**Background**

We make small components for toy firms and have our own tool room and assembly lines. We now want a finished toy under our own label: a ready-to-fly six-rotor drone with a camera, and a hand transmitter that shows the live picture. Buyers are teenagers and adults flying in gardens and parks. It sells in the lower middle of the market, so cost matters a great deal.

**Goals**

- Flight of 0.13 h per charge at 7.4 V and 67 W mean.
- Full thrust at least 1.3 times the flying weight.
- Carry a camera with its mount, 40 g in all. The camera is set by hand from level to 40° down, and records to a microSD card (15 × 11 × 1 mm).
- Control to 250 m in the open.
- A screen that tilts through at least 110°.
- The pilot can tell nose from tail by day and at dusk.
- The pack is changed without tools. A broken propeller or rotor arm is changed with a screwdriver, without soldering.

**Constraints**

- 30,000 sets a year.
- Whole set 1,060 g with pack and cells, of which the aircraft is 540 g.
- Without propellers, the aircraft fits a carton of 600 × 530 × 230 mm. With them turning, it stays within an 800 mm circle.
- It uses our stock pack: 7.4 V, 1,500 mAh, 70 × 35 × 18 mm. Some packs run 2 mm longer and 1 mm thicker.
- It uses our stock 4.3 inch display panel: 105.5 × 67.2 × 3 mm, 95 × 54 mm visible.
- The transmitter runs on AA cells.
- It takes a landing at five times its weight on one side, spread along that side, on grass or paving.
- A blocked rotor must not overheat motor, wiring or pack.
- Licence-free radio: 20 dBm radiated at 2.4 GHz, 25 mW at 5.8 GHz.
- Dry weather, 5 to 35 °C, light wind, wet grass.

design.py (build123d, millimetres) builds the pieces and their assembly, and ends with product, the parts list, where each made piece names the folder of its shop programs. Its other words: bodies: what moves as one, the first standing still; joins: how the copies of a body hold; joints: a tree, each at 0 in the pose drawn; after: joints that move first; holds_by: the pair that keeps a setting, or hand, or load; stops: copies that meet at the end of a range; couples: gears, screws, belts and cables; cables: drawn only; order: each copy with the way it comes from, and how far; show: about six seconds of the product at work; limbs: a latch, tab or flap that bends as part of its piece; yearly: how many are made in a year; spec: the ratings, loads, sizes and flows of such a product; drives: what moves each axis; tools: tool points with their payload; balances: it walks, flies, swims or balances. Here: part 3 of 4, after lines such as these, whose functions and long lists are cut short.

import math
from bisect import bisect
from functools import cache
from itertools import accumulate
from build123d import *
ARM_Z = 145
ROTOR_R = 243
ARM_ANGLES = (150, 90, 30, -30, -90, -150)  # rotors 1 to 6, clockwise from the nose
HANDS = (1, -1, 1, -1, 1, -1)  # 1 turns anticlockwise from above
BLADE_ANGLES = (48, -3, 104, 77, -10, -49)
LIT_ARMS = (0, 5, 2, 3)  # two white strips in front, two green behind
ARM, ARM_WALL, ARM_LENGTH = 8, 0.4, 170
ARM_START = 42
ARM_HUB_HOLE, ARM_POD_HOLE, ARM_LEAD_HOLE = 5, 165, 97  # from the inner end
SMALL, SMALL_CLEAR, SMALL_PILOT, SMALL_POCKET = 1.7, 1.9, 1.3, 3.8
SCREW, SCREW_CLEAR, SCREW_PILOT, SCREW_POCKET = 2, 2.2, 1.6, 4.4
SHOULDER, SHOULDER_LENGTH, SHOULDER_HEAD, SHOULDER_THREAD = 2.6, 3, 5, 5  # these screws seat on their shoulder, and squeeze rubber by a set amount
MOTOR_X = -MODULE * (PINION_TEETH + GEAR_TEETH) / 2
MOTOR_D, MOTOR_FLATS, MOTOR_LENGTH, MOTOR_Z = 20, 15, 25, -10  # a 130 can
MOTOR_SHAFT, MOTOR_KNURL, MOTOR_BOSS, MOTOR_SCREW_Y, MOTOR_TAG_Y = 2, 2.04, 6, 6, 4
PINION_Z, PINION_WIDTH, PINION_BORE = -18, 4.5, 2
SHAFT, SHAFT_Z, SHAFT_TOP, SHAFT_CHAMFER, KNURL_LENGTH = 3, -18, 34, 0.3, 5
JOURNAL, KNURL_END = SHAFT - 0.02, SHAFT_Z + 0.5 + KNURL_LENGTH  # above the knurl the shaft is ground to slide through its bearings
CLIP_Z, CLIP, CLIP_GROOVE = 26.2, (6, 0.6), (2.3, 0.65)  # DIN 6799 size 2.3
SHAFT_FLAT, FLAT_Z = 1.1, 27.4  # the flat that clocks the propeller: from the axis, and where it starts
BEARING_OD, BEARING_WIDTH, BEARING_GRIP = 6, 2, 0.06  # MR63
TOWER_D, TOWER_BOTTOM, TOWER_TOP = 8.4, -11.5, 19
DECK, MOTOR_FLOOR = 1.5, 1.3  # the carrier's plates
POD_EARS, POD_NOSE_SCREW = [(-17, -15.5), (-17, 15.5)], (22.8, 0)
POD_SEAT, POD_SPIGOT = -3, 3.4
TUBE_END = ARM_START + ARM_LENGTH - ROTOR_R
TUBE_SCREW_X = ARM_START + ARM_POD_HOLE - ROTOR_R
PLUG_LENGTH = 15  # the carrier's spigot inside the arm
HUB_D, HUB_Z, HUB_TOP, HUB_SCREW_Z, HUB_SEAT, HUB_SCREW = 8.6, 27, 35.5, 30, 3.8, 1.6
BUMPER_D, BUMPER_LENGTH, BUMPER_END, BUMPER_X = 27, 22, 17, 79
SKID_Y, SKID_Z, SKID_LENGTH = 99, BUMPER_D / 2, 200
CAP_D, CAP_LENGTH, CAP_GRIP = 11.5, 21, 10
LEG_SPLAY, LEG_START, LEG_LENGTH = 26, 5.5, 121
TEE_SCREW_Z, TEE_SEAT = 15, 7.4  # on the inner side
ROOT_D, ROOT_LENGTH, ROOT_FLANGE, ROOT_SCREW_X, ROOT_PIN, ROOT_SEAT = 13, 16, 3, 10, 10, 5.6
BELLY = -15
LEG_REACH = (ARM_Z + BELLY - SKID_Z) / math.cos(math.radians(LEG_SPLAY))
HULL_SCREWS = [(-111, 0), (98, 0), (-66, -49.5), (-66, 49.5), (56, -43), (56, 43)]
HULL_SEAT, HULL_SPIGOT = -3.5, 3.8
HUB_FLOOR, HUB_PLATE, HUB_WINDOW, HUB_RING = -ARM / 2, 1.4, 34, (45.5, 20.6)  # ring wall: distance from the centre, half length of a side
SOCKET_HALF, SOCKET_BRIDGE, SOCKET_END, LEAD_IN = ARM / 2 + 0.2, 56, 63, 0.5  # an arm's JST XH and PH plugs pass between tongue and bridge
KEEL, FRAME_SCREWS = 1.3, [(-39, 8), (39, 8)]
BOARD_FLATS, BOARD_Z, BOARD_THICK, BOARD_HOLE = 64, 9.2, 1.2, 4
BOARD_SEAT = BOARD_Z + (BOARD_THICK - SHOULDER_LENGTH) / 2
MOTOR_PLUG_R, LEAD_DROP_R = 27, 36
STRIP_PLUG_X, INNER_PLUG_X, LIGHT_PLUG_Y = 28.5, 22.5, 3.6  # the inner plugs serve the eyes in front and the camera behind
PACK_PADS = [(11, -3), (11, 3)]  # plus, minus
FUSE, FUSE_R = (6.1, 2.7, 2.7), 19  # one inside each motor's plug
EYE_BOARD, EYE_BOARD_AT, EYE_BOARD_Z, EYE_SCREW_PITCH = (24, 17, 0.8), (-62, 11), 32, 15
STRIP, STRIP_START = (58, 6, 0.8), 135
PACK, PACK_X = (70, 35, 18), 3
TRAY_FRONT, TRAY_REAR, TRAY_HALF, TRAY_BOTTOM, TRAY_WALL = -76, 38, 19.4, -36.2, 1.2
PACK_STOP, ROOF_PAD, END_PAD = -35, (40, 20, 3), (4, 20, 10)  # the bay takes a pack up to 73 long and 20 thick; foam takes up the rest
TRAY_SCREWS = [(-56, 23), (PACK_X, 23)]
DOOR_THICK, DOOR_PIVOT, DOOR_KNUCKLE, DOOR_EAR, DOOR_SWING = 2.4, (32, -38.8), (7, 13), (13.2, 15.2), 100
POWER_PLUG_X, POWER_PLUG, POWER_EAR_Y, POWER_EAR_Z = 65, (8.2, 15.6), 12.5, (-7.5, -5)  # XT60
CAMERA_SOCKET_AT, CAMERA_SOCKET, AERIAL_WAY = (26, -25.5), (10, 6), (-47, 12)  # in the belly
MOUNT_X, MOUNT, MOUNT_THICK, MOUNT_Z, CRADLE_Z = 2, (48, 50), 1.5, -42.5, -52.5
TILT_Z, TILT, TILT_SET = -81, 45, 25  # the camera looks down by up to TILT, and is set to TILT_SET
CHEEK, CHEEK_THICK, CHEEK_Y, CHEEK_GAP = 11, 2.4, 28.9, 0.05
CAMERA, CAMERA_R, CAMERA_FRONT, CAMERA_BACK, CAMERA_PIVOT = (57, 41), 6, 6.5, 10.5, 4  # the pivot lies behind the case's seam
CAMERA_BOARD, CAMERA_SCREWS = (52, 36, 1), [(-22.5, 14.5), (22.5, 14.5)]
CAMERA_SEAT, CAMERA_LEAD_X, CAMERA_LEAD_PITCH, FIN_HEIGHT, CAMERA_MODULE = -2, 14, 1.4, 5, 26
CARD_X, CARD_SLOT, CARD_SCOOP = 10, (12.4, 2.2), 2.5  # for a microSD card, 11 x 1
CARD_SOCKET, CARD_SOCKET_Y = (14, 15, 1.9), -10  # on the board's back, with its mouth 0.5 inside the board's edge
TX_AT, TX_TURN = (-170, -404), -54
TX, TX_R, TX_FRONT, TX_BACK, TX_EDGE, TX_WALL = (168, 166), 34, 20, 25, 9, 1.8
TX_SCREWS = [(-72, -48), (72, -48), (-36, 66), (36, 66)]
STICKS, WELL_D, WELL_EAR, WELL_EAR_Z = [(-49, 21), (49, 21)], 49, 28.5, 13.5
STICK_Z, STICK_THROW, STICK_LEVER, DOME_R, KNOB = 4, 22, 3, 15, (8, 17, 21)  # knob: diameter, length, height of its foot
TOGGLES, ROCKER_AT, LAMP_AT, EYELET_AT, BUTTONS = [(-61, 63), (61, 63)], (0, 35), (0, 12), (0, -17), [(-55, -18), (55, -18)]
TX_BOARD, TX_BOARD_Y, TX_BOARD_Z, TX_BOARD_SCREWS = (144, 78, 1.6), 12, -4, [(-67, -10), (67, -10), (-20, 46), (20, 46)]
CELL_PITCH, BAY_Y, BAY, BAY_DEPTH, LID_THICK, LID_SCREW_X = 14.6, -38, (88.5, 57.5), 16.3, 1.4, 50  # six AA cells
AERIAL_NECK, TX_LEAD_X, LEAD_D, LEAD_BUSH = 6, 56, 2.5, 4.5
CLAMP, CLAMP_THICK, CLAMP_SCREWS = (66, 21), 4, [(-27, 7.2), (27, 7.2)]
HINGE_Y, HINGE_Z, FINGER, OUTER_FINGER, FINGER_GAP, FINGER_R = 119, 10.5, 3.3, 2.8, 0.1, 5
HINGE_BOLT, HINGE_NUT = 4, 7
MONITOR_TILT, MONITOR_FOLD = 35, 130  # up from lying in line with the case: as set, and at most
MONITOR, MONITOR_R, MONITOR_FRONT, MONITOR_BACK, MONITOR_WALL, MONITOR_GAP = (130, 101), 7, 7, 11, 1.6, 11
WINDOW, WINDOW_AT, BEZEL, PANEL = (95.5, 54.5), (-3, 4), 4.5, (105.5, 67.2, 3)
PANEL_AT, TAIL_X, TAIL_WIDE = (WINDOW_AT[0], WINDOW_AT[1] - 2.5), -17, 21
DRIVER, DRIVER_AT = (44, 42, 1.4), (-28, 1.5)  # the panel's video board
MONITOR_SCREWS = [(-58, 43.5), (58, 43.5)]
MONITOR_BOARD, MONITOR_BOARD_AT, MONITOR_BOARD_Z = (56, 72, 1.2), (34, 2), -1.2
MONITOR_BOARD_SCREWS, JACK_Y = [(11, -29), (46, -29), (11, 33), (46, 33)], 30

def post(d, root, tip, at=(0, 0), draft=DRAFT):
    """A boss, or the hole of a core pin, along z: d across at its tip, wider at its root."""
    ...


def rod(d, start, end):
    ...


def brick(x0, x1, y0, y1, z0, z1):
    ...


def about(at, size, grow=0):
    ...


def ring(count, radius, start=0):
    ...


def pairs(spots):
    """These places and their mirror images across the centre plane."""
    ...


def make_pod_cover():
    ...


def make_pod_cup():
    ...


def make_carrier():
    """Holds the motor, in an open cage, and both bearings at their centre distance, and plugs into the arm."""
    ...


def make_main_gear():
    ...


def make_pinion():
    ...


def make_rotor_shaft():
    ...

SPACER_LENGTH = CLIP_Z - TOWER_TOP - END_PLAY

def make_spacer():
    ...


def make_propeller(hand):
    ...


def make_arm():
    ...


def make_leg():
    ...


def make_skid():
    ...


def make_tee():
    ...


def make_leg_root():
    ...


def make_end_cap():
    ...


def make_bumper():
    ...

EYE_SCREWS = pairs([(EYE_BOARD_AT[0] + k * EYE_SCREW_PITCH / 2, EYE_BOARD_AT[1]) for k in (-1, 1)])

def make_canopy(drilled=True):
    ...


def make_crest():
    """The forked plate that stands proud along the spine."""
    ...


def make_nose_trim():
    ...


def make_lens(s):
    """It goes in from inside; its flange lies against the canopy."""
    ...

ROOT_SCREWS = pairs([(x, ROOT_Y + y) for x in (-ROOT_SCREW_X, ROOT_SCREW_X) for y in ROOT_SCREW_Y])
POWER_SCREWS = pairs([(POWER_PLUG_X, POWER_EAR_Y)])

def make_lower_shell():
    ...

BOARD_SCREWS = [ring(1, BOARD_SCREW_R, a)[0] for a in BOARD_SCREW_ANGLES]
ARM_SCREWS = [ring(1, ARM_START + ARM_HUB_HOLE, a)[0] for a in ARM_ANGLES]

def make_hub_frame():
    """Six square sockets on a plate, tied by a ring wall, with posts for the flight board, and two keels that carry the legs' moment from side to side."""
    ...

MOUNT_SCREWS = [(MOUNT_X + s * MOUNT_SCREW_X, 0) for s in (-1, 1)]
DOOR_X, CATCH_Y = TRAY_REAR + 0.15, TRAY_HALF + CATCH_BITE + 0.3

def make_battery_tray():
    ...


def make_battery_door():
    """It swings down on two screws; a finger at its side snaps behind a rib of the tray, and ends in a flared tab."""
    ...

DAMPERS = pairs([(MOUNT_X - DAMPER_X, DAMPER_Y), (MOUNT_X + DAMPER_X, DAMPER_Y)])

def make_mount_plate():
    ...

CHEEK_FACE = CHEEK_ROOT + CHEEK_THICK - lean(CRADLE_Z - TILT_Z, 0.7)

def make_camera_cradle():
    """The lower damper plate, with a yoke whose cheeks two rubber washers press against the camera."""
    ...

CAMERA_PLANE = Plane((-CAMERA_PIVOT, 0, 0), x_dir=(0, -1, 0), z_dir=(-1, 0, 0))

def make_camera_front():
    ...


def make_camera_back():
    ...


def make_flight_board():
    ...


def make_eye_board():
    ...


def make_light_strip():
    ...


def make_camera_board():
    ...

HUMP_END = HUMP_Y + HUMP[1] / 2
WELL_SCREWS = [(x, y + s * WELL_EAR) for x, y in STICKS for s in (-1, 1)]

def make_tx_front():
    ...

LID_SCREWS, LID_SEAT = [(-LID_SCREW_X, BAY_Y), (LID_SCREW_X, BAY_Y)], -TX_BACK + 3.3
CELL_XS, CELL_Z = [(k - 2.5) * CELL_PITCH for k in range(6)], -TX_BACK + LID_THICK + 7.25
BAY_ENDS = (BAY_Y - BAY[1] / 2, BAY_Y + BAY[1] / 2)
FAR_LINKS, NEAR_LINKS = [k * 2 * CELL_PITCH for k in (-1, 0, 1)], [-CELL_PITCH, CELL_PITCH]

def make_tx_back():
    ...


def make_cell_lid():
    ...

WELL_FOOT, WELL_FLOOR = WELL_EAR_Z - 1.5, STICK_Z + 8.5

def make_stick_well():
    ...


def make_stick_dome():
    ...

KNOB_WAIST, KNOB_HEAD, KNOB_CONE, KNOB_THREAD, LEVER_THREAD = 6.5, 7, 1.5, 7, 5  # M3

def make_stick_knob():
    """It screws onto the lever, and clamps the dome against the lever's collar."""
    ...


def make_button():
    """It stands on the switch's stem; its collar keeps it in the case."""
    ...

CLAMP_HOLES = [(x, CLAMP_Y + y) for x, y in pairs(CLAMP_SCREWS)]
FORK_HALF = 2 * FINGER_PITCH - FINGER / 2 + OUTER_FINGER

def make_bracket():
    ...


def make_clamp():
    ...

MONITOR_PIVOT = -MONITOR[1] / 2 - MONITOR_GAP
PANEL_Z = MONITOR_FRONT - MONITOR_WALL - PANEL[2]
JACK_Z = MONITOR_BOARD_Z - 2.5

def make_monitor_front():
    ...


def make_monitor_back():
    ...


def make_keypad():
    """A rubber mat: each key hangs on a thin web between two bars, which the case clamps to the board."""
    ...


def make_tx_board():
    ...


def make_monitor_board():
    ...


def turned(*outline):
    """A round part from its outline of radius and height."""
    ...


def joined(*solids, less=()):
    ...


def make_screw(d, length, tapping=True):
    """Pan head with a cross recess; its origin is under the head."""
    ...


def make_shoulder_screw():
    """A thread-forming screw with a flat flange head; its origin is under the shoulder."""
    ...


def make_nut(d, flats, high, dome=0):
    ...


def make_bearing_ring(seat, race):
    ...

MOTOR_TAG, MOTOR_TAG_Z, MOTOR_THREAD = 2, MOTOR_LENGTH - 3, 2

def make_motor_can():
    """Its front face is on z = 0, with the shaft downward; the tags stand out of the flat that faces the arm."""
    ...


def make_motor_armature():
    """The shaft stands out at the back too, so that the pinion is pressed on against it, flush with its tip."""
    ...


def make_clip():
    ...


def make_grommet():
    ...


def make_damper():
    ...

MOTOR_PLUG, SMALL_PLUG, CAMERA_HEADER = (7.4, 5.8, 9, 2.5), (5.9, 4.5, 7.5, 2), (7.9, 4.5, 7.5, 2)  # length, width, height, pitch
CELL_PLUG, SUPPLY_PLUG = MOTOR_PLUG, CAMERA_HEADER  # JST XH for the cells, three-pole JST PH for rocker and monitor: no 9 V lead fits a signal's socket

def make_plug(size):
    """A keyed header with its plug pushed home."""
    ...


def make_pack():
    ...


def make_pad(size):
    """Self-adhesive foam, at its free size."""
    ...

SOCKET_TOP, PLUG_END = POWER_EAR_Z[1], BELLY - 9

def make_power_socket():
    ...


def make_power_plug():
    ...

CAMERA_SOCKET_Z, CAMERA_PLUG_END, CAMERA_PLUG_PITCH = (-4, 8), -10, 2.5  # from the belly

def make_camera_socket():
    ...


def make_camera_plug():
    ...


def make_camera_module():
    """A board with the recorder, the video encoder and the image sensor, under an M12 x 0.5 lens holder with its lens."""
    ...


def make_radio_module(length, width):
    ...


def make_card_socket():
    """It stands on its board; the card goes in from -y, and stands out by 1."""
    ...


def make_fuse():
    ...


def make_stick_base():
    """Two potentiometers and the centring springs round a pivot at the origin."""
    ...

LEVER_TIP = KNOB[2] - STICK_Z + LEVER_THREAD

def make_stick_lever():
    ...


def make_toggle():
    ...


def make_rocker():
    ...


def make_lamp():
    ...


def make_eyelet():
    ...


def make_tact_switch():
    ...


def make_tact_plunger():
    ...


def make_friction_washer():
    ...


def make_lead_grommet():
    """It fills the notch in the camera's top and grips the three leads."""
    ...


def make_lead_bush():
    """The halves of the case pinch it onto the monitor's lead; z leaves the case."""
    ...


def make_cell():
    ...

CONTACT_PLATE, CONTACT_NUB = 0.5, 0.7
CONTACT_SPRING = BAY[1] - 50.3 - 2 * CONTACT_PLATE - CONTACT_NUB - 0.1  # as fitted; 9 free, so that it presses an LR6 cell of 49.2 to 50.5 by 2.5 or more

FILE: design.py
def make_contact(nub=None, spring=None):
    """A plate that faces +y, with a tag; a nub for a cell's plus and a conical spring for a minus, at these x."""
    xs = [x for x in (nub, spring) if x is not None]
    solids = [brick(min(xs) - 6, max(xs) + 6, 0, CONTACT_PLATE, -5.5, 5.5), brick(-1.5, 1.5, 0, CONTACT_PLATE, 5, 11)]
    if nub is not None:
        solids.append(Pos(nub, CONTACT_PLATE) * Rot(-90, 0, 0) * post(3, 0, CONTACT_NUB, draft=45))
    if spring is not None:
        solids.append(Pos(spring, CONTACT_PLATE) * Rot(-90, 0, 0) * turned((3.4, 0), (4, 0), (2.4, CONTACT_SPRING + 0.3), (1.8, CONTACT_SPRING + 0.3)))
    return joined(*solids)


def make_aerial():
    """A swivel whip, folded to the right, with a square neck; z leaves the case."""
    neck = AERIAL_NECK / 2
    base = [post(10, -TX_WALL - 1.7, -TX_WALL - 0.2, draft=0), brick(-neck, neck, -neck, neck, -TX_WALL - 0.2, 0), turned((0, 0), (6, 0), (5, 3.4), (3, 3.4), (3, 9), (0, 10))]
    return joined(*base, Pos(0, 0, 7) * Rot(0, 0, -20) * Rot(0, 90, 0) * turned((0, -3.5), (3.3, -3.5), (3.3, 20), (2.8, 44), (1.5, 46), (0, 46)))


def make_thumb_screw():
    blank = turned((0, -20), (HINGE_BOLT / 2, -20), (HINGE_BOLT / 2, 0), (3.6, 0), (3.6, 10), (4.8, 12), (4.8, 24), (0, 25))
    return joined(blank, less=[post(2, 13, 26, at, 0) for at in ring(6, 5.2)])


def make_panel():
    return brick(*about((0, 0), PANEL), 0, PANEL[2])


DRIVER_PLUG = (-8, -8, 4.5)  # on the video board: x of its mouth, y, height


def make_display_driver():
    """It lies on the panel's back: the socket for the panel's flex tail, the scaler, the backlight's coil, and a four-pole plug."""
    (x, y, high), tail, edge = DRIVER_PLUG, TAIL_X - DRIVER_AT[0], -DRIVER[1] / 2
    parts = (((tail, edge + 2.5), (TAIL_WIDE, 5), 2), ((9, 3), (10, 10), 1.4), ((-12, 13), (5, 5), 2.5), ((x + 4, y), (8, 9.9), high))
    return joined(brick(*about((0, 0), DRIVER), 0, -DRIVER[2]), *(brick(*about(at, size), 0, -DRIVER[2] - z) for at, size, z in parts))


def make_jack():
    return joined(brick(-11, 0, -2.5, 2.5, -2.5, 2.5), less=[rod(3.5, (-8, 0, 0), (0, 0, 0))])


def make_jack_plug():
    return joined(rod(3.52, (-7.5, 0, 0), (0, 0, 0)), rod(6.6, (0, 0, 0), (9, 0, 0)), Pos(5.5, 0) * Rot(90, 0, 0) * turned((0, 0), (3, 0), (2.8, 8), (1.8, 15), (0, 15)))


# ---- Places
UP = Pos(0, 0, ARM_Z)
FLIP = Rot(180, 0, 0)
ALONG_X, ALONG_Y = Rot(0, 90, 0), Rot(-90, 0, 0)  # turn z onto that axis
ARMS = [UP * Rot(0, 0, angle) for angle in ARM_ANGLES]
PODS = [arm * Pos(ROTOR_R, 0) for arm in ARMS]
MOTORS = [pod * Pos(MOTOR_X, 0, MOTOR_Z) for pod in PODS]
ROTORS = [pod * Rot(0, 0, blade - angle) for pod, blade, angle in zip(PODS, BLADE_ANGLES, ARM_ANGLES)]
BEARINGS = [pod * Pos(0, 0, z) for pod in PODS for z in (TOWER_BOTTOM, TOWER_TOP - BEARING_WIDTH)]
STRIPS = [ARMS[k] * Pos(STRIP_START + STRIP[0] / 2, 0, -ARM / 2) * FLIP for k in LIT_ARMS]
LEGS = [Rot(0, 0, turn) * Pos(0, SKID_Y, SKID_Z) * Rot(LEG_SPLAY, 0, 0) for turn in (0, 180)]
SKID_ENDS = [leg * Rot(0, s * 90, 0) for leg in LEGS for s in (-1, 1)]
BOARD = UP * Pos(0, 0, BOARD_Z)
MOTOR_PLUGS = [BOARD * Rot(0, 0, angle) * Pos(MOTOR_PLUG_R, 0, BOARD_THICK) * Rot(0, 0, 90) for angle in ARM_ANGLES]
MOTOR_FUSES = [BOARD * Rot(0, 0, angle) * Pos(FUSE_R, 0, BOARD_THICK) * Rot(0, 0, 90) for angle in ARM_ANGLES]

STRIP_PLUG_AT = [(math.copysign(STRIP_PLUG_X, x), math.copysign(LIGHT_PLUG_Y, y)) for k in LIT_ARMS for x, y in ring(1, 1, ARM_ANGLES[k])]
EYE_PLUG_AT, CAMERA_PLUG_AT = pairs([(-INNER_PLUG_X, LIGHT_PLUG_Y)]), (INNER_PLUG_X, 0)
*LIGHT_PLUGS, CAMERA_PLUG = [BOARD * Pos(*at, BOARD_THICK) * Rot(0, 0, 90) for at in (*STRIP_PLUG_AT, *EYE_PLUG_AT, CAMERA_PLUG_AT)]
BELLY_SOCKET = UP * Pos(*CAMERA_SOCKET_AT, BELLY)
EYE_BOARDS = [UP * Pos(EYE_BOARD_AT[0], s * EYE_BOARD_AT[1], EYE_BOARD_Z - EYE_BOARD[2]) * Rot(0, 0, 90 - 90 * s) for s in (-1, 1)]
CAM = UP * Pos(MOUNT_X, 0, TILT_Z) * Rot(0, -TILT_SET, 0) * CAMERA_PLANE.location
CHEEKS = [UP * Pos(MOUNT_X, s * CHEEK_Y, TILT_Z) * Rot(-90 * s, 0, 0) for s in (-1, 1)]
CAM_BOARD = CAM * Pos(0, 0, CAMERA_BOARD[2]) * Rot(0, 180, 0)
SENDER, SENDER_AT, RECEIVER, RECEIVER_AT = (20, 19), (-10, 1), (28, 23), (28, -4)  # 5.8 GHz modules, on their boards
HAND = Pos(*TX_AT, TX_BACK) * Rot(0, 0, TX_TURN)
TX_TOP = TX_BOARD_Z + TX_BOARD[2]
TX_PLUG_AT = {"cells": (-8, 12), "rocker": (-11, 45), "lamp": (-32, 45), "left toggle": (-61, 45), "right toggle": (61, 45), "monitor": (46, 45)}  # under the board
TX_PLUGS = {name: HAND * Pos(*at, TX_BOARD_Z) * FLIP for name, at in TX_PLUG_AT.items()}
PIVOTS = [HAND * Pos(*at, STICK_Z) for at in STICKS]
HINGE = HAND * Pos(0, HINGE_Y, HINGE_Z)
SCREEN = HINGE * Rot(MONITOR_TILT, 0, 0) * Pos(0, -MONITOR_PIVOT)
JACK = SCREEN * Pos(MONITOR[0] / 2, JACK_Y, JACK_Z)
FAR_END, NEAR_END = HAND * Pos(0, BAY_ENDS[1] - 0.05, CELL_Z), HAND * Pos(0, BAY_ENDS[0] + 0.05, CELL_Z)
CELL_START = BAY[1] / 2 - 0.05 - CONTACT_PLATE - CONTACT_SPRING


def screws(place, spots, z, d, length, upward=True):
    """Thread-forming screws with their heads at z."""
    return [place * Pos(*at, z) * (FLIP if upward else Pos()) * make_screw(d, length) for at in spots]


def copies(piece, places):
    return [place * piece for place in places]


if __name__ == "__main__":
    assembly = Compound(children=[
        UP * make_hub_frame(),  # Hub frame-1
        UP * make_canopy(),  # Canopy-1
        UP * make_crest(),  # Crest-1
        UP * make_nose_trim(),  # Nose trim-1
        UP * make_lens(-1),  # Left eye lens-1
        UP * make_lens(1),  # Right eye lens-1
        UP * make_lower_shell(),  # Lower shell-1
        *screws(UP, HULL_SCREWS, HULL_SEAT, SCREW, 10),  # Hull screw
        *screws(UP, pairs(FRAME_SCREWS), HUB_FLOOR, SCREW, 8, False),  # Frame screw
        *copies(make_eye_board(), EYE_BOARDS),  # Eye light board
        *screws(UP, EYE_SCREWS, EYE_BOARD_Z - EYE_BOARD[2], SMALL, 5),  # Eye board screw
        BOARD * make_flight_board(),  # Flight board-1
        *copies(make_grommet(), [BOARD * Pos(*at) for at in BOARD_SCREWS]),  # Grommet
        *copies(make_shoulder_screw(), [UP * Pos(*at, BOARD_SEAT) for at in BOARD_SCREWS]),  # Flight board screw
        *copies(make_plug(MOTOR_PLUG), MOTOR_PLUGS),  # Motor plug
        *copies(make_fuse(), MOTOR_FUSES),  # Motor fuse
        *copies(make_plug(SMALL_PLUG), [*LIGHT_PLUGS, *(TX_PLUGS[name] for name in ("lamp", "left toggle", "right toggle"))]),  # Small plug
        CAMERA_PLUG * make_plug(CAMERA_HEADER),  # Camera header-1
        *copies(make_arm(), [arm * Pos(ARM_START, 0) for arm in ARMS]),  # Arm
        *screws(UP, ARM_SCREWS, -ARM / 2, SMALL, 4),  # Arm screw
        *copies(make_light_strip(), STRIPS[:2]),  # White light strip
        *copies(make_light_strip(), STRIPS[2:]),  # Green light strip
        *copies(make_carrier(), PODS),  # Carrier
        *[screw for pod in PODS for screw in screws(pod, [(TUBE_SCREW_X, 0)], -ARM / 2, SMALL, 4)],  # Carrier screw
        *copies(make_motor_can(), MOTORS),  # Motor can
        *copies(make_motor_armature(), MOTORS),  # Motor armature
        *copies(make_screw(MOTOR_THREAD, 3, False), [motor * Pos(0, s * MOTOR_SCREW_Y, -MOTOR_FLOOR) * FLIP for motor in MOTORS for s in (-1, 1)]),  # Motor screw
        *copies(make_pinion(), [pod * Pos(MOTOR_X, 0, PINION_Z) for pod in PODS]),  # Pinion
        *copies(make_main_gear(), PODS),  # Main gear
        *copies(make_rotor_shaft(), ROTORS),  # Rotor shaft
        *copies(make_bearing_ring(BEARING_OD, 4.6), BEARINGS),  # Bearing outer ring
        *copies(make_bearing_ring(SHAFT, 4.5), BEARINGS),  # Bearing inner ring
        *copies(make_spacer(), [pod * Pos(0, 0, CLIP_Z - SPACER_LENGTH) for pod in PODS]),  # Spacer
        *copies(make_clip(), [pod * Pos(0, 0, CLIP_Z) for pod in PODS]),  # Shaft clip
        *copies(make_pod_cup(), PODS),  # Pod cup
        *copies(make_pod_cover(), PODS),  # Pod cover
        *[screw for pod in PODS for screw in screws(pod, [*POD_EARS, POD_NOSE_SCREW], POD_SEAT, SMALL, 8)],  # Pod screw
        ROTORS[0] * make_propeller(1),  # Red propeller A-1
        *copies(make_propeller(1), ROTORS[2::2]),  # White propeller A
        *copies(make_propeller(-1), ROTORS[1:4:2]),  # White propeller B
        ROTORS[5] * make_propeller(-1),  # Red propeller B-1
        *copies(make_screw(HUB_SCREW, 8, False), [rotor * Pos(0, HUB_SEAT, HUB_SCREW_Z) * ALONG_Y for rotor in ROTORS]),  # Propeller screw
        *copies(make_leg_root(), [leg * Pos(0, 0, LEG_REACH) for leg in LEGS]),  # Leg root
        *screws(UP, ROOT_SCREWS, BELLY - ROOT_FLANGE, SCREW, 12),  # Root screw
        *copies(make_leg(), [leg * Pos(0, 0, LEG_START) for leg in LEGS]),  # Leg
        *copies(make_screw(SMALL, 12), [leg * Pos(ROOT_SEAT, 0, LEG_REACH - ROOT_PIN) * ALONG_X for leg in LEGS]),  # Leg screw
        *copies(make_tee(), LEGS),  # Tee
        *copies(make_screw(SMALL, 8), [leg * Pos(0, -TEE_SEAT, z) * Rot(90, 0, 0) for leg in LEGS for z in (0, TEE_SCREW_Z)]),  # Tee screw
        *copies(make_skid(), LEGS),  # Skid
        *copies(make_bumper(), [end * Pos(0, 0, BUMPER_X) for end in SKID_ENDS]),  # Bumper
        *copies(make_end_cap(), [end * Pos(0, 0, SKID_LENGTH / 2 - CAP_GRIP) for end in SKID_ENDS]),  # End cap
        UP * make_battery_tray(),  # Battery tray-1
        *screws(UP, pairs(TRAY_SCREWS), BELLY - 1.6, SCREW, 8),  # Tray screw
        UP * Pos(PACK_X, 0, TRAY_BOTTOM + TRAY_WALL) * make_pack(),  # Battery-1
        UP * Pos(PACK_X, 0, BELLY - ROOF_PAD[2]) * make_pad(ROOF_PAD),  # Roof pad-1
        UP * Pos(PACK_STOP - 0.1 + END_PAD[0] / 2, 0, TRAY_BOTTOM + 5) * make_pad(END_PAD),  # End pad-1
        UP * make_battery_door(),  # Battery door-1
        *copies(make_screw(SMALL, 8), [UP * Pos(DOOR_PIVOT[0], s * (DOOR_EAR[1] + 0.05), DOOR_PIVOT[1]) * Rot(-90 * s, 0, 0) for s in (-1, 1)]),  # Door screw
        UP * Pos(POWER_PLUG_X, 0) * make_power_socket(),  # Power socket-1
        *screws(UP, POWER_SCREWS, SOCKET_TOP, SCREW, 8, False),  # Socket screw
        UP * Pos(POWER_PLUG_X, 0) * make_power_plug(),  # Power plug-1
        BELLY_SOCKET * make_camera_socket(),  # Camera socket-1
        BELLY_SOCKET * make_camera_plug(),  # Camera plug-1
        UP * make_mount_plate(),  # Mount plate-1
        *screws(UP, MOUNT_SCREWS, MOUNT_Z, SCREW, 6),  # Mount screw
        *copies(make_damper(), [UP * Pos(*at, (MOUNT_Z + CRADLE_Z + MOUNT_THICK) / 2) for at in DAMPERS]),  # Damper
        UP * make_camera_cradle(),  # Camera cradle-1
        *copies(make_friction_washer(), [cheek * Pos(0, 0, CHEEK_FACE - CHEEK_Y) for cheek in CHEEKS]),  # Tilt washer
        *copies(make_shoulder_screw(), CHEEKS),  # Tilt screw
        CAM * Pos(CAMERA_LEAD_X, 0) * make_lead_grommet(),  # Lead grommet-1
        CAM * make_camera_front(),  # Camera front-1
        CAM * make_camera_back(),  # Camera back-1
        CAM_BOARD * make_camera_board(),  # Camera board-1
        CAM * Pos(0, 0, CAMERA_BOARD[2]) * make_camera_module(),  # Camera module-1
        CAM_BOARD * Pos(*SENDER_AT, CAMERA_BOARD[2]) * make_radio_module(*SENDER),  # Video sender-1
        CAM_BOARD * Pos(CARD_X, CARD_SOCKET_Y, CAMERA_BOARD[2]) * make_card_socket(),  # Card socket-1
        *screws(CAM, pairs(CAMERA_SCREWS), CAMERA_SEAT, SMALL, 7),  # Camera screw
        HAND * make_tx_front(),  # Transmitter front-1
        HAND * make_tx_back(),  # Transmitter back-1
        *screws(HAND, TX_SCREWS, HULL_SEAT, SCREW, 10),  # Transmitter screw
        *copies(make_stick_well(), [HAND * Pos(*at) for at in STICKS]),  # Stick well
        *screws(HAND, WELL_SCREWS, WELL_FOOT, SCREW, 6),  # Well screw
        HAND * Pos(0, 0, TX_BOARD_Z) * make_tx_board(),  # Transmitter board-1
        *screws(HAND, TX_BOARD_SCREWS, TX_BOARD_Z, SCREW, 8),  # Transmitter board screw
        TX_PLUGS["cells"] * make_plug(CELL_PLUG),  # Cell plug-1
        *copies(make_plug(SUPPLY_PLUG), [TX_PLUGS["rocker"], TX_PLUGS["monitor"]]),  # Supply plug
        *copies(make_stick_base(), PIVOTS),  # Stick base
        *copies(make_stick_lever(), PIVOTS),  # Stick lever
        *copies(make_stick_dome(), PIVOTS),  # Stick dome
        *copies(make_stick_knob(), [HAND * Pos(*at, KNOB[2]) for at in STICKS]),  # Stick knob
        *copies(make_tact_switch(), [HAND * Pos(*at, TX_TOP) for at in BUTTONS]),  # Trim switch
        *copies(make_tact_plunger(), [HAND * Pos(*at, TX_TOP) for at in BUTTONS]),  # Trim plunger
        *copies(make_button(), [HAND * Pos(*at) for at in BUTTONS]),  # Trim button
        *copies(make_toggle(), [HAND * Pos(*at, TX_FRONT) for at in TOGGLES]),  # Toggle switch
        *copies(make_nut(6, 10, 3), [HAND * Pos(*at, TX_FRONT) for at in TOGGLES]),  # Toggle nut
        HAND * Pos(*ROCKER_AT, TX_FRONT) * Rot(0, 0, 90) * make_rocker(),  # Power switch-1
        HAND * Pos(*LAMP_AT, TX_FRONT - TX_WALL - 1) * make_lamp(),  # Power lamp-1
        HAND * Pos(*EYELET_AT, TX_FRONT) * Rot(0, 0, 90) * make_eyelet(),  # Strap eye-1
        HAND * Pos(0, HUMP_END) * ALONG_Y * make_aerial(),  # Aerial-1
        HAND * Pos(TX_LEAD_X, TX[1] / 2) * ALONG_Y * make_lead_bush(),  # Lead bush-1
        *copies(make_contact(CELL_PITCH / 2, -CELL_PITCH / 2), [FAR_END * Pos(x, 0) * Rot(0, 0, 180) for x in FAR_LINKS]),  # Far cell link
        *copies(make_contact(-CELL_PITCH / 2, CELL_PITCH / 2), [NEAR_END * Pos(x, 0) for x in NEAR_LINKS]),  # Near cell link
        NEAR_END * Pos(CELL_XS[0], 0) * make_contact(spring=0),  # Minus contact-1
        NEAR_END * Pos(CELL_XS[-1], 0) * make_contact(nub=0),  # Plus contact-1
        *copies(make_cell(), [HAND * Pos(x, BAY_Y, CELL_Z) * Rot(0, 0, 180 * k) * Pos(0, -CELL_START) * ALONG_Y for k, x in enumerate(CELL_XS)]),  # Cell
        HAND * make_cell_lid(),  # Cell lid-1
        *screws(HAND, LID_SCREWS, LID_SEAT - LID_THICK, SCREW, 6),  # Lid screw
        HAND * make_bracket(),  # Monitor bracket-1
        HAND * make_clamp(),  # Handle clamp-1
        *screws(HAND, CLAMP_HOLES, CLAMP_THICK, SCREW, 10, False),  # Clamp screw
        HINGE * Pos(FORK_HALF + 0.02, 0) * ALONG_X * make_thumb_screw(),  # Thumb screw-1
        HINGE * Pos(-FORK_HALF - 0.02, 0) * Rot(0, -90, 0) * make_nut(HINGE_BOLT, HINGE_NUT, 3.2, 8),  # Dome nut-1
        SCREEN * make_monitor_front(),  # Monitor front-1
        SCREEN * make_monitor_back(),  # Monitor back-1
        *screws(SCREEN, pairs(MONITOR_SCREWS), HULL_SEAT, SCREW, 8),  # Monitor screw
        SCREEN * Pos(*PANEL_AT, PANEL_Z) * make_panel(),  # Display-1
        SCREEN * Pos(*DRIVER_AT, PANEL_Z) * make_display_driver(),  # Display driver-1
        SCREEN * make_keypad(),  # Keypad-1
        SCREEN * Pos(0, 0, MONITOR_BOARD_Z) * make_monitor_board(),  # Monitor board-1
        *screws(SCREEN, MONITOR_BOARD_SCREWS, 0, SMALL, 5, False),  # Monitor board screw
        SCREEN * Pos(*RECEIVER_AT, MONITOR_BOARD_Z) * FLIP * make_radio_module(*RECEIVER),  # Video receiver-1
        JACK * make_jack(),  # Monitor jack-1
        JACK * make_jack_plug(),  # Monitor plug-1
    ])


# ---- The product
def spot(place, x=0, y=0, z=0):
    return [round(v, 3) for v in (place * Pos(x, y, z)).position]


def way(place, x=0, y=0, z=0):
    return [round(v, 5) for v in ((place * Pos(x, y, z)).position - place.position).normalized()]


def named(piece, count, first=1):
    return [f"{piece}-{k}" for k in range(first, first + count)]


def share(piece, each, k):
    """The copies that belong to unit k, counted from 1."""
    return named(piece, each, each * (k - 1) + 1)


def put(names, place=UP, direction=(0, 0, 1), travel=20):
    return {"put": [names] if isinstance(names, str) else names, "from": way(place, *direction), "travel": travel}


def made(folder, material, finish):
    return {"folder": folder, "material": material, "finish": finish}


def bought(name, finish, grams, material="ABS", **more):
    return {"bought": name, "finish": finish, "material": material, "grams": grams, **more}


def run(body, place, *points):
    """A stretch of cable: each point is x, y, z and then its direction."""
    return [[body, spot(place, *p[:3]), way(place, *p[3:])] for p in points]


def cable(d, colour, *stretches):
    return {"d": d, "finish": f"{colour} plastic", "through": [point for stretch in stretches for point in stretch]}


RED, BLACK, WHITE = "#c4121c paint", "black plastic", "#f1eff4 plastic"
SIX, SIDES, ABOVE, BELOW = range(1, 7), ((1, "left"), (2, "right")), (0, 0, 1), (0, 0, -1)
PROPELLERS = ["Red propeller A-1", "White propeller B-1", "White propeller A-1", "White propeller B-2", "White propeller A-2", "Red propeller B-1"]
STRIP_ON = dict(zip((k + 1 for k in LIT_ARMS), named("White light strip", 2) + named("Green light strip", 2)))
TX_HEADERS = ["Cell plug-1", *named("Supply plug", 2), *named("Small plug", 3, 7)]
MOTOR, BEARING = "brushed DC motor, 130 can, carbon brushes, 7.4 V, 1.75 mN m/A, 0.85 ohm, with knurled shaft and suppression capacitor", "ball bearing MR63, 3 x 6 x 2"
GIMBAL, TACTILE = "two-axis joystick unit, 2 x 10 kOhm, spring centred", "tactile switch 6 x 6 x 9.5"
TAPPING = {"Hull screw": "2x10", "Eye board screw": "1.7x5", "Socket screw": "2x8", "Arm screw": "1.7x4", "Carrier screw": "1.7x4", "Pod screw": "1.7x8",
           "Frame screw": "2x8", "Root screw": "2x12", "Leg screw": "1.7x12", "Tee screw": "1.7x8", "Tray screw": "2x8", "Door screw": "1.7x8", "Mount screw": "2x6",
           "Camera screw": "1.7x7", "Transmitter screw": "2x10", "Well screw": "2x6", "Transmitter board screw": "2x8", "Lid screw": "2x6", "Clamp screw": "2x10",
           "Monitor screw": "2x8", "Monitor board screw": "1.7x5"}

pieces = {
    "Hub frame": made("hub_frame", "ABS", BLACK),
    "Canopy": made("canopy", "ABS", RED),
    "Crest": made("crest", "ABS", "#c9c9cf paint"),
    "Nose trim": made("nose_trim", "ABS", "#c9c9cf paint"),
    "Left eye lens": made("left_eye_lens", "PC", "#3a3f4a plastic"),
    "Right eye lens": made("right_eye_lens", "PC", "#3a3f4a plastic"),
    "Lower shell": made("lower_shell", "ABS", RED),
    "Arm": made("arm", "aluminium 6063-T6", "aluminium"),
    "Carrier": made("carrier", "PA6-GF30", BLACK),
    "Pinion": made("pinion", "brass C360", "brass"),
    "Main gear": made("main_gear", "acetal (POM)", "white plastic"),
    "Rotor shaft": {**made("rotor_shaft", "stainless steel 304", "stainless steel"),
                    "threads": [{"male": False, "d": HUB_SCREW, "pitch": 0.35, "from": [0, SHAFT_FLAT, HUB_SCREW_Z], "to": [0, -JOURNAL / 2, HUB_SCREW_Z]}]},
    "Spacer": made("spacer", "aluminium 6061-T6", "aluminium"),
    "Pod cup": made("pod_cup", "ABS", RED),
    "Pod cover": made("pod_cover", "ABS", RED),
    "Red propeller A": made("propeller_ccw", "PP", "#f03238 plastic"),
    "White propeller A": made("propeller_ccw", "PP", WHITE),
    "Red propeller B": made("propeller_cw", "PP", "#f03238 plastic"),
    "White propeller B": made("propeller_cw", "PP", WHITE),
    "Leg root": made("leg_root", "ABS", RED),
    "Leg": made("leg", "aluminium 6063-T6", "aluminium"),
    "Tee": made("tee", "ABS", RED),
    "Skid": made("skid", "aluminium 6063-T6", "aluminium"),
    "Bumper": made("bumper", "foam", "black foam"),
    "End cap": made("end_cap", "ABS", RED),
    "Battery tray": made("battery_tray", "ABS", BLACK),
    "Battery door": made("battery_door", "ABS", BLACK),
    "Mount plate": made("mount_plate", "ABS", BLACK),
    "Camera cradle": made("camera_cradle", "ABS", BLACK),
    "Camera front": made("camera_front", "ABS", BLACK),
    "Camera back": made("camera_back", "ABS", BLACK),
    "Transmitter front": made("transmitter_front", "ABS", WHITE),
    "Transmitter back": made("transmitter_back", "ABS", WHITE),
    "Cell lid": made("cell_lid", "ABS", WHITE),
    "Stick well": made("stick_well", "ABS", BLACK),
    "Stick dome": made("stick_dome", "ABS", BLACK),
    "Stick knob": made("stick_knob", "aluminium 6061-T6", "aluminium"),
    "Trim button": made("trim_button", "ABS", WHITE),
    "Monitor bracket": made("monitor_bracket", "ABS", WHITE),
    "Handle clamp": made("handle_clamp", "ABS", WHITE),
    "Monitor front": made("monitor_front", "ABS", WHITE),
    "Monitor back": made("monitor_back", "ABS", WHITE),
    "Keypad": made("keypad", "silicone", "light grey rubber"),
    **{name: made(name.lower().replace(" ", "_"), "FR4", "green plastic") for name in ("Flight board", "Eye light board", "Camera board", "Transmitter board", "Monitor board")},
    **{name: made(name.lower().replace(" ", "_"), "FR4", "white plastic") for name in ("White light strip", "Green light strip")},
    "Motor can": bought(MOTOR, "zinc steel", 12, "steel DC01", threads=[{"male": False, "d": MOTOR_THREAD, "pitch": 0.4, "from": [0, y, 0], "to": [0, y, 2.5]} for y in (-MOTOR_SCREW_Y, MOTOR_SCREW_Y)]),
    "Motor armature": bought(MOTOR, "copper", 6, "steel C45"),
    "Bearing outer ring": bought(BEARING, "steel", 0.13, "bearing steel 100Cr6"),
    "Bearing inner ring": bought(BEARING, "steel", 0.08, "bearing steel 100Cr6"),
    "Battery": bought("lithium polymer battery pack 7.4 V 1500 mAh 20C, with 28 A protection and thermistor, 70 x 35 x 18", "aluminium", 75),
    "Power socket": bought("XT60 connector for panel mounting, male half, 30 A", "yellow plastic", 4, "PA6"),
    "Power plug": bought("XT60 connector, female half, 30 A", "yellow plastic", 3, "PA6"),
    "Roof pad": bought("self-adhesive foam pad 40 x 20 x 3", "black foam", 0.2, "foam"),
    "End pad": bought("self-adhesive foam pad 20 x 10 x 4", "black foam", 0.1, "foam"),
    "Camera socket": bought("keyed connector, 3 poles, 2.5 mm pitch, 3 A, snap-in panel half", BLACK, 0.6, "PA6"),
    "Camera plug": bought("keyed connector, 3 poles, 2.5 mm pitch, 3 A, free half", BLACK, 0.4, "PA6"),
    **{name: bought("JST PH connector, 3 poles, 2 A, header with plug", "white plastic", 0.3, "PA6") for name in ("Camera header", "Supply plug")},
    **{name: bought("JST XH connector, 2 poles, 3 A, header with plug", "white plastic", 0.3, "PA6") for name in ("Motor plug", "Cell plug")},
    "Small plug": bought("JST PH connector, 2 poles, 2 A, header with plug", "white plastic", 0.2, "PA6"),
    "Motor fuse": bought("fast surface-mount fuse 3 A, opens within 5 s at 6 A, 6.1 x 2.7 x 2.7", "white plastic", 0.1, "glass"),
    "Grommet": bought("silicone grommet for a 4 mm hole", "blue rubber", 0.06, "silicone"),
    "Damper": bought("silicone damping ball for 4 mm holes", "#e6e6ee rubber", 0.4, "silicone"),
    "Camera module": bought("camera and recorder module 26 x 26, 2 MP, 3.3 V, with M12 lens, card bus, trigger input and video output", "#15151c plastic", 5),
    "Video sender": bought("5.8 GHz video sender module 3.3 V 25 mW", "tin", 2, "brass C260"),
    "Card socket": bought("microSD card socket, push-push, surface-mount, 14 x 15 x 1.9", "stainless steel", 0.6, "stainless steel 304"),
    "Video receiver": bought("5.8 GHz video receiver module RX5808 3.3 V", "tin", 4, "brass C260"),
    "Display": bought("4.3 inch TFT display panel 480 x 272 with 40-pin flex tail", "#101014 plastic", 45, "glass"),
    "Display driver": bought("video board for a 4.3 inch 40-pin panel, 6 to 18 V: composite decoder, scaler, backlight converter, four-pole plug", "green plastic", 9, "FR4"),
    "Monitor jack": bought("DC jack 3.5 x 1.35", BLACK, 0.6),
    "Monitor plug": bought("DC plug 3.5 x 1.35, angled", BLACK, 2, "PVC"),
    "Stick base": bought(GIMBAL, "zinc steel", 4),
    "Stick lever": bought(GIMBAL, "steel", 2, "steel C45", threads=[{"male": True, "d": STICK_LEVER, "pitch": 0.5, "from": [0, 0, LEVER_TIP - LEVER_THREAD - 2], "to": [0, 0, LEVER_TIP]}]),
    "Trim switch": bought(TACTILE, BLACK, 0.25),
    "Trim plunger": bought(TACTILE, BLACK, 0.1),
    "Toggle switch": bought("miniature toggle switch MTS-102", "chrome", 4, "brass C360", threads=[{"male": True, "d": 6, "pitch": 0.75, "from": [0, 0, -3], "to": [0, 0, 5]}]),
    "Toggle nut": {"bought": "ISO4035 M6x0.75", "finish": "chrome"},
    "Power switch": bought("snap-in rocker switch KCD1, 21 x 15, 6 A", WHITE, 3.5, "PA6"),
    "Power lamp": {"bought": "LED 3", "finish": "#701018 plastic"},
    "Strap eye": bought("screw eye 3 mm", "chrome", 0.8, "mild steel S235", threads=[{"male": True, "d": 3, "pitch": -1, "from": [0, 0, 0], "to": [0, 0, -5]}]),
    "Aerial": bought("2.4 GHz swivel aerial with coaxial lead and U.FL plug", WHITE, 4),
    **{name: bought(f"AA battery contact, {kind}", "nickel", grams, "spring steel", flexible=True) for name, kind, grams in (
        ("Far cell link", "plate with nub and spring 9 mm free, left", 1.5), ("Near cell link", "plate with nub and spring 9 mm free, right", 1.5), ("Minus contact", "spring 9 mm free", 0.9), ("Plus contact", "nub", 0.6))},
    "Cell": {"bought": "CELL AA", "grams": 23},
    "Thumb screw": bought("thumb screw M4 x 20", WHITE, 4, "mild steel S235", threads=[{"male": True, "d": HINGE_BOLT, "pitch": 0.7, "from": [0, 0, 0], "to": [0, 0, -20]}]),
    "Dome nut": {"bought": "DIN1587 M4"},
    "Tilt washer": bought("rubber washer 2.6 x 5 x 1.5", "black rubber", 0.02, "silicone"),
    "Lead grommet": bought("rubber strain relief for three leads", "black rubber", 0.1, "silicone"),
    "Lead bush": bought("rubber strain relief for a 2.5 mm lead", "black rubber", 0.1, "silicone"),
    "Shaft clip": {"bought": "DIN6799 2.3"},
    "Motor screw": {"bought": "ISO7045 M2x3"},  # with a thread-locking patch
    "Propeller screw": {"bought": "ISO7045 M1.6x8"},  # with a thread-locking patch
    **{name: bought("thread-forming shoulder screw 1.7 x 5, shoulder 2.6 x 3", "zinc steel", 0.3, "mild steel S235",
                    threads=[{"male": True, "d": SMALL, "pitch": -0.7, "from": [0, 0, 0], "to": [0, 0, -SHOULDER_THREAD]}]) for name in ("Flight board screw", "Tilt screw")},
    **{name: {"bought": f"TAPPING {size}"} for name, size in TAPPING.items()},
}


def rotor_unit(k):
    """Drive and pod are built on their arm, before the arm goes into the frame."""
    pod, (low, high) = PODS[k - 1], share("Bearing outer ring", 2, k)
    return [{"put": [f"Carrier-{k}"]},
            put([low, low.replace("outer", "inner")], pod, BELOW, 6), put([high, high.replace("outer", "inner")], pod, ABOVE, 6),
            {"group": f"motor {k}", "steps": [{"put": [f"Motor can-{k}", f"Motor armature-{k}"]}, put(f"Pinion-{k}", pod, BELOW, 8)]},
            put(f"@motor {k}", pod, ABOVE, 40), put(share("Motor screw", 2, k), pod, BELOW, 12),
            {"group": f"spindle {k}", "steps": [{"put": [f"Rotor shaft-{k}"]}, put(f"Main gear-{k}", pod, ABOVE, 55)]}, put(f"@spindle {k}", pod, BELOW, 56),
            put(f"Spacer-{k}", pod), put(f"Shaft clip-{k}", pod, (-1, 0, 0), 6),
            put(f"Arm-{k}", pod, (-1, 0, 0)), put(f"Carrier screw-{k}", pod, BELOW), *([put(STRIP_ON[k], pod, BELOW, 5)] if k in STRIP_ON else []),
            put(f"Pod cup-{k}", pod, BELOW, 24), put(f"Pod cover-{k}", pod, ABOVE, 40), put(share("Pod screw", 3, k), pod, BELOW, 28)]


def landing_leg(k):
    leg, ends = LEGS[k - 1], list(zip(((-1, 0, 0), (1, 0, 0)), share("Bumper", 2, k), share("End cap", 2, k)))
    return [{"put": [f"Tee-{k}"]}, put(f"Skid-{k}", leg, (1, 0, 0), 120), put(f"Leg-{k}", leg), put(share("Tee screw", 2, k), leg, (0, -1, 0)),
            *(put(bumper, leg, end, 40) for end, bumper, _ in ends), *(put(cap, leg, end, 14) for end, _, cap in ends)]


order = [
    {"put": ["Hub frame-1"]},
    *(step for k in SIX for step in ({"group": f"arm {k}", "steps": rotor_unit(k)}, put(f"@arm {k}", ARMS[k - 1], (1, 0, 0), 25))),
    put(named("Arm screw", 6), UP, BELOW),
    {"group": "flight board", "steps": [{"put": ["Flight board-1"]}, put([*named("Motor plug", 6), *named("Motor fuse", 6), *named("Small plug", 6), "Camera header-1"]), put(named("Grommet", 4))]},
    put("@flight board"), put(named("Flight board screw", 4)),

    {"group": "lower shell", "steps": [{"put": ["Lower shell-1"]}, put(["Camera socket-1", "Roof pad-1"], UP, BELOW)]}, put("@lower shell", UP, BELOW, 25), put(named("Frame screw", 4), travel=30),
    put("Power socket-1"), put(named("Socket screw", 2)),  # it hangs on the pair that was soldered to the flight board on the bench
    *(put(f"Leg root-{k}", UP, BELOW) for k in (1, 2)), put(named("Root screw", 8), UP, BELOW, 25),
    {"group": "canopy", "steps": [{"put": ["Canopy-1"]}, put(["Crest-1", "Nose trim-1"], travel=40), put(["Left eye lens-1", "Right eye lens-1"], UP, BELOW, 50),
                                  put(named("Eye light board", 2), UP, BELOW, 40), put(named("Eye board screw", 4), UP, BELOW, 40)]},
    put("@canopy", travel=40), put(named("Hull screw", 6), UP, BELOW, 25),
    {"group": "tray", "steps": [{"put": ["Battery tray-1"]}, put("End pad-1", UP, (1, 0, 0))]}, put("@tray", UP, BELOW), put(named("Tray screw", 4), UP, BELOW, 30), put("Battery-1", UP, (1, 0, 0), 80),
    put("Battery door-1", UP, BELOW, 30), put("Door screw-1", UP, (0, -1, 0), 12), put("Door screw-2", UP, (0, 1, 0), 12), put("Power plug-1", UP, BELOW),
    {"group": "mount", "steps": [{"put": ["Mount plate-1"]}, put(named("Damper", 4), UP, BELOW), put("Camera cradle-1", UP, BELOW)]},
    put("@mount", UP, BELOW), put(named("Mount screw", 2), UP, BELOW, 25),
    {"group": "camera", "steps": [{"put": ["Camera board-1"]}, put("Camera module-1", CAM), put(["Video sender-1", "Card socket-1"], CAM, BELOW), put("Camera front-1", CAM, ABOVE, 30),
                                  {"group": "camera back", "steps": [{"put": ["Camera back-1"]}, put("Lead grommet-1", CAM)]}, put("@camera back", CAM, BELOW), put(named("Camera screw", 4), CAM, BELOW)]},
    put("@camera", UP, BELOW, 35), *(put(f"Tilt {part}-{k}", UP, (0, 2 * k - 3, 0), 12) for k in (1, 2) for part in ("washer", "screw")), put("Camera plug-1", UP, BELOW, 8),
    *(step for k in (1, 2) for step in ({"group": f"leg {k}", "steps": landing_leg(k)}, put(f"@leg {k}", LEGS[k - 1], BELOW), put(f"Leg screw-{k}", LEGS[k - 1], (1, 0, 0)))),
    put(PROPELLERS), *(put(f"Propeller screw-{k}", ROTORS[k - 1], (0, 1, 0)) for k in SIX),
    {"group": "transmitter", "steps": [
        {"put": ["Transmitter front-1"]}, put(["Power switch-1", "Strap eye-1"], HAND), put([*named("Toggle switch", 2), "Power lamp-1"], HAND, BELOW, 40),
        put(named("Toggle nut", 2), HAND), put(named("Stick well", 2), HAND, BELOW, 30), put(named("Well screw", 4), HAND, BELOW, 30),
        {"group": "stick board", "steps": [{"put": ["Transmitter board-1"]}, put(TX_HEADERS, HAND, BELOW), *(put([f"Trim switch-{k}", f"Trim plunger-{k}"], HAND) for k in (1, 2)), put(named("Trim button", 2), HAND),
                                           *(put([f"Stick base-{k}", f"Stick lever-{k}"], HAND) for k in (1, 2)), put(named("Stick dome", 2), HAND, ABOVE, 30)]},
        put("@stick board", HAND, BELOW, 40), put(named("Transmitter board screw", 4), HAND, BELOW), put(named("Stick knob", 2), HAND), put(["Aerial-1", "Lead bush-1"], HAND, BELOW),
        {"group": "back", "steps": [{"put": ["Transmitter back-1"]}, put([*named("Far cell link", 3), *named("Near cell link", 2), "Minus contact-1", "Plus contact-1"], HAND, BELOW, 25)]},
        put("@back", HAND, BELOW, 25), put(named("Transmitter screw", 4), HAND, BELOW, 35),
        *(put(cell, HAND, BELOW) for cell in named("Cell", 6)), put("Cell lid-1", HAND, BELOW), put(named("Lid screw", 2), HAND, BELOW),
        put("Monitor bracket-1", HAND), put("Handle clamp-1", HAND, BELOW), put(named("Clamp screw", 4), HAND),
        {"group": "monitor", "steps": [
            {"group": "receiver board", "steps": [{"put": ["Monitor board-1"]}, put(["Video receiver-1", "Monitor jack-1"], SCREEN, BELOW)]},
            {"put": ["Monitor back-1"]}, put("@receiver board", SCREEN), put(named("Monitor board screw", 4), SCREEN),
            {"group": "bezel", "steps": [{"put": ["Monitor front-1"]}, put(["Display-1", "Keypad-1"], SCREEN, BELOW), put("Display driver-1", SCREEN, BELOW)]},
            put("@bezel", SCREEN), put(named("Monitor screw", 4), SCREEN, BELOW)]},
        put("@monitor", SCREEN, (0, 1, 0)), put("Thumb screw-1", HAND, (1, 0, 0), 30), put("Dome nut-1", HAND, (-1, 0, 0)), put("Monitor plug-1", SCREEN, (1, 0, 0))]},
    put("@transmitter", HAND, (0, -1, 0), 200),
]

joins = [
    *([f"Pinion-{k}", f"Motor armature-{k}", "press"] for k in SIX),
    *([f"Main gear-{k}", f"Rotor shaft-{k}", "press"] for k in SIX),
    *([f"Shaft clip-{k}", f"Rotor shaft-{k}", "snap"] for k in SIX),
    *([ring_, f"Carrier-{k}", "press"] for k in SIX for ring_ in share("Bearing outer ring", 2, k)),
    *([strip, f"Arm-{k}", "glue"] for k, strip in STRIP_ON.items()),  # insulating double-sided tape
    *([trim, "Canopy-1", "glue"] for trim in ("Crest-1", "Nose trim-1", "Left eye lens-1", "Right eye lens-1")),
    *([plug, "Flight board-1", "solder"] for plug in (*named("Motor plug", 6), *named("Motor fuse", 6), *named("Small plug", 6), "Camera header-1")),
    *([f"{tube}-{k}", f"{socket}-{k}", "press"] for k in (1, 2) for tube, socket in (("Leg", "Leg root"), ("Leg", "Tee"), ("Skid", "Tee"))),
    ["Roof pad-1", "Lower shell-1", "glue"], ["End pad-1", "Battery tray-1", "glue"], ["Camera socket-1", "Lower shell-1", "snap"],
    *([bumper, f"Skid-{k}", "press"] for k in (1, 2) for bumper in share("Bumper", 2, k)),
    *([cap, f"Skid-{k}", "glue"] for k in (1, 2) for cap in share("End cap", 2, k)),
    ["Power plug-1", "Power socket-1", "press"], ["Camera plug-1", "Camera socket-1", "press"], ["Monitor plug-1", "Monitor jack-1", "press"],  # plugs hold by their sprung contacts, and pull out by hand
    *([damper, plate, "snap"] for damper in named("Damper", 4) for plate in ("Mount plate-1", "Camera cradle-1")),
    *([module, "Camera board-1", "solder"] for module in ("Camera module-1", "Video sender-1", "Card socket-1")),
    *([part, "Transmitter board-1", "solder"] for part in named("Stick base", 2) + named("Trim switch", 2) + TX_HEADERS),
    ["Power switch-1", "Transmitter front-1", "snap"], ["Power lamp-1", "Transmitter front-1", "glue"],
    *([contact, "Transmitter back-1", "press"] for contact in (*named("Far cell link", 3), *named("Near cell link", 2), "Minus contact-1", "Plus contact-1")),  # barbed tags bite into their slots
    ["Display-1", "Monitor front-1", "glue"], ["Display driver-1", "Display-1", "glue"],  # double-sided tape
    *([part, "Monitor board-1", "solder"] for part in ("Video receiver-1", "Monitor jack-1")),
]


def motor_lead(k, s):
    """From the board's plug, down past its edge, over the tongue, through the arm and up the motor's side to a tag. For a clockwise rotor the pair crosses over the plug."""
    top, y, crossed, tag = BOARD_Z + BOARD_THICK + MOTOR_PLUG[2], s * MOTOR_PLUG[3] / 2, HANDS[k] < 0, MOTOR_X - MOTOR_FLATS / 2 - MOTOR_TAG / 2
    colour = (("red", "blue"), ("black", "white"))[crossed][s > 0]
    arch = (0, top + 4.5 + 0.7 * s, 1, 0.5 * s, 0) if crossed else (y, top + 4.5, 1, 0, 0)
    return cable(1.1, colour,
                 run("frame", ARMS[k], (MOTOR_PLUG_R, HANDS[k] * y, top, 0, 0, 1), ((MOTOR_PLUG_R + LEAD_DROP_R) / 2, *arch), (LEAD_DROP_R, y, top, 0, 0, -1),
                     (LEAD_DROP_R, y, 7, 0, 0, -1), (LEAD_DROP_R + 5, y, 2, 1, 0, 0), (SOCKET_END, y, 2, 1, 0, 0)),
                 run("frame", PODS[k], (TUBE_END - PLUG_LENGTH - 10, s * 1.2, 1.5, 1, 0, 0), (TUBE_END - 0.5, s * 1.2, 1.5, 1, 0, 0), (tag - 0.5, s * 1.8, 6, 0, s * 0.3, 1),
                     (tag, s * MOTOR_TAG_Y, MOTOR_Z + MOTOR_TAG_Z, 0, s * 0.2, 1)))


STRIP_PADS = (ARM_START + ARM_LEAD_HOLE - STRIP_START - STRIP[0] / 2, 0.85)


def strip_lead(k, plug, s):
    """From the strip's own plug, through the arm, and out of a hole onto the back of the strip."""
    hole, inward = ARM_START + ARM_LEAD_HOLE, -1 if ARM_ANGLES[k] in (30, -150) else 1
    return cable(0.7, "red" if s > 0 else "black", run("frame", plug, (s, 0, SMALL_PLUG[2], 0, 0, 1)),
                 run("frame", ARMS[k], (31, inward * 9 + s * 0.6, 24, 0.8, -inward, 0), (LEAD_DROP_R + 0.5, inward * 5 + s * 0.6, 17, 0, -inward * 0.3, -1), (LEAD_DROP_R + 1.2, s * 2.7, 6, 0, 0, -1),
                     (LEAD_DROP_R + 5, s * 2.7, 2, 1, 0, 0), (SOCKET_END, s * 2.7, 2, 1, 0, 0), (hole - 20, s * STRIP_PADS[1], -1, 1, 0, 0), (hole - 3, s * STRIP_PADS[1], -1, 1, 0, 0),
                     (hole, s * STRIP_PADS[1], -ARM / 2, 0, 0, -1)))


EYE_PADS = (1.1, -0.5)


def eye_lead(board_, plug, s):
    """A loop of 140 mm under the dome, so that it is plugged in with the canopy held beside the hull."""
    side = math.copysign(1, board_.position.Y)
    return cable(0.7, "red" if s > 0 else "black", run("frame", plug, (s, 0, SMALL_PLUG[2], 0, 0, 1)),
                 run("frame", UP, (-10, side * 7, 32 + s / 2, 1, 0, 0), (8, side * 7, 34 + s / 2, 1, 0, 0), (16, side * 15, 34 + s / 2, 0, side, 0), (8, side * 23, 33 + s / 2, -1, 0, 0),
                     (-50, side * 13, 25 + s / 2, -1, -side * 0.2, 0)),
                 run("frame", board_, (s * EYE_PADS[0], EYE_PADS[1], 0, 0, 0, 1)))


def power_leads(s):
    """Pack to plug; socket to board, over the ring wall and the light plugs."""
    colour, y, (x, pad_y) = "red" if s < 0 else "black", s * 3.6, PACK_PADS[s > 0]
    return [cable(2.4, colour, run("frame", UP, (PACK_X + PACK[0] / 2, y, BELLY - 5, 1, 0, 0), (DOOR_X + 3, y, BELLY - 5, 1, 0, 0), (49.5, y, -28, 0, 0, -1), (57.2, y, -35.5, 1, 0, 0),
                                   (POWER_PLUG_X, y, -28, 0, 0, 1), (POWER_PLUG_X, y, PLUG_END, 0, 0, 1))),
            cable(2.4, colour, run("frame", UP, (POWER_PLUG_X, y, SOCKET_TOP, 0, 0, 1), (59, y, 16, -0.6, 0, 1), (38, pad_y, 30, -1, 0, 0), (x + 10, pad_y, 30, -1, 0, 0),
                                   (x, pad_y, 20, 0, 0, -1), (x, pad_y, BOARD_Z + BOARD_THICK, 0, 0, -1)))]


CAMERA_CORES = ((1, "red"), (0, "yellow"), (-1, "black"))  # supply, trigger, ground
CAMERA_PADS, CAMERA_AERIAL_PADS = [(-CAMERA_LEAD_X + 2.2 * s, 15) for s, _ in CAMERA_CORES], [(-7, 15), (-4.8, 15)]  # on the board


def camera_leads(s, colour):
    """From the flight board to the socket in the belly; from its plug round behind the dampers, with slack for the tilt, and into the top of the case."""
    (x, y), across, core = CAMERA_SOCKET_AT, s * CAMERA_PLUG_PITCH, s * CAMERA_LEAD_PITCH - CAMERA_LEAD_X
    return [cable(0.9, colour, run("frame", CAMERA_PLUG, (s * CAMERA_HEADER[3], 0, CAMERA_HEADER[2], 0, 0, 1)),
                  run("frame", UP, (INNER_PLUG_X + s, -8, 25.5, 0, -1, 0.3), (24.5 + s, -18, 28, 0.1, -1, 0), (x + across, y, 18, 0, 0, -1), (x + across, y, BELLY + CAMERA_SOCKET_Z[1], 0, 0, -1))),
            cable(0.9, colour, run("frame", UP, (x + across, y, BELLY + CAMERA_PLUG_END, 0, 0, -1), (x + 4 + s, y - 0.5, -42, 0.1, 0, -1), (x + 3 + s, y + 2, -52, -0.3, 0.5, -1),
                                   (18, core, -57, -1, 0.2, 0), (-3, core, -56, -1, 0, 0)),
                  run("camera", CAM_BOARD, (core, CAMERA[1] / 2 + 1, 3.6, 0, -1, 0), (core, CAMERA[1] / 2 - 2.5, 3.6, 0, -1, 0), (*CAMERA_PADS[1 - s], CAMERA_BOARD[2], 0, -0.3, -1)))]


TX_PLUG_MOUTH, TX_AERIAL_AT = TX_BOARD_Z - SMALL_PLUG[2], (-4, 47.5)  # the aerial's U.FL socket


def panel_lead(colour, plug, s, tag, *way_out):
    """From the tag of a part in the front, round the board's far edge, to its plug: it is pushed home after the board is screwed in."""
    x, y = TX_PLUG_AT[plug]
    x += s * (SUPPLY_PLUG[3] if plug == "rocker" else SMALL_PLUG[3] / 2)  # the rocker takes the outer two of three poles
    return cable(0.9, colour, run("frame", HAND, tag, *way_out, (x, y + 11, -3, 0, 0, -1), (x, y + 11, TX_PLUG_MOUTH, 0, 0, -1), (x, y + 5.5, TX_PLUG_MOUTH - 5.5, 0, -1, 0),
                                  (x, y, TX_PLUG_MOUTH, 0, 0, 1)))


def cell_lead(s):
    """From an end contact, round the cell bay and in a loop to its plug: long enough for the back to lie open beside the front."""
    (x, y), tag = TX_PLUG_AT["cells"], CELL_XS[-1 if s > 0 else 0]
    pole, mouth = x + s * CELL_PLUG[3] / 2, TX_BOARD_Z - CELL_PLUG[2]
    return cable(1.1, "red" if s > 0 else "black", run("frame", HAND, (tag, BAY_ENDS[0] + 0.3, CELL_Z + 11, s * 0.3, 1, 0.3), (s * 47, -48, -4, s * 0.4, 1, -0.1), (s * 52, -26, -9, 0, 1, -0.3), (s * 44, 18, -18, -s * 0.3, 1, 0),
                                                       (x + s * 16, 30, -19, -s, 0, 0), (pole, y + 7, mouth - 6.5, 0, -1, 0), (pole, y, mouth, 0, 0, 1)))


FLIGHT_AERIAL_PADS, MONITOR_AERIAL_PADS, DISPLAY_PADS = [(-12.5, 22), (-10.3, 22)], [(9.5, -12), (9.5, -14.2)], [(10, y) for y in (14, 17, 20, 23)]  # on their boards
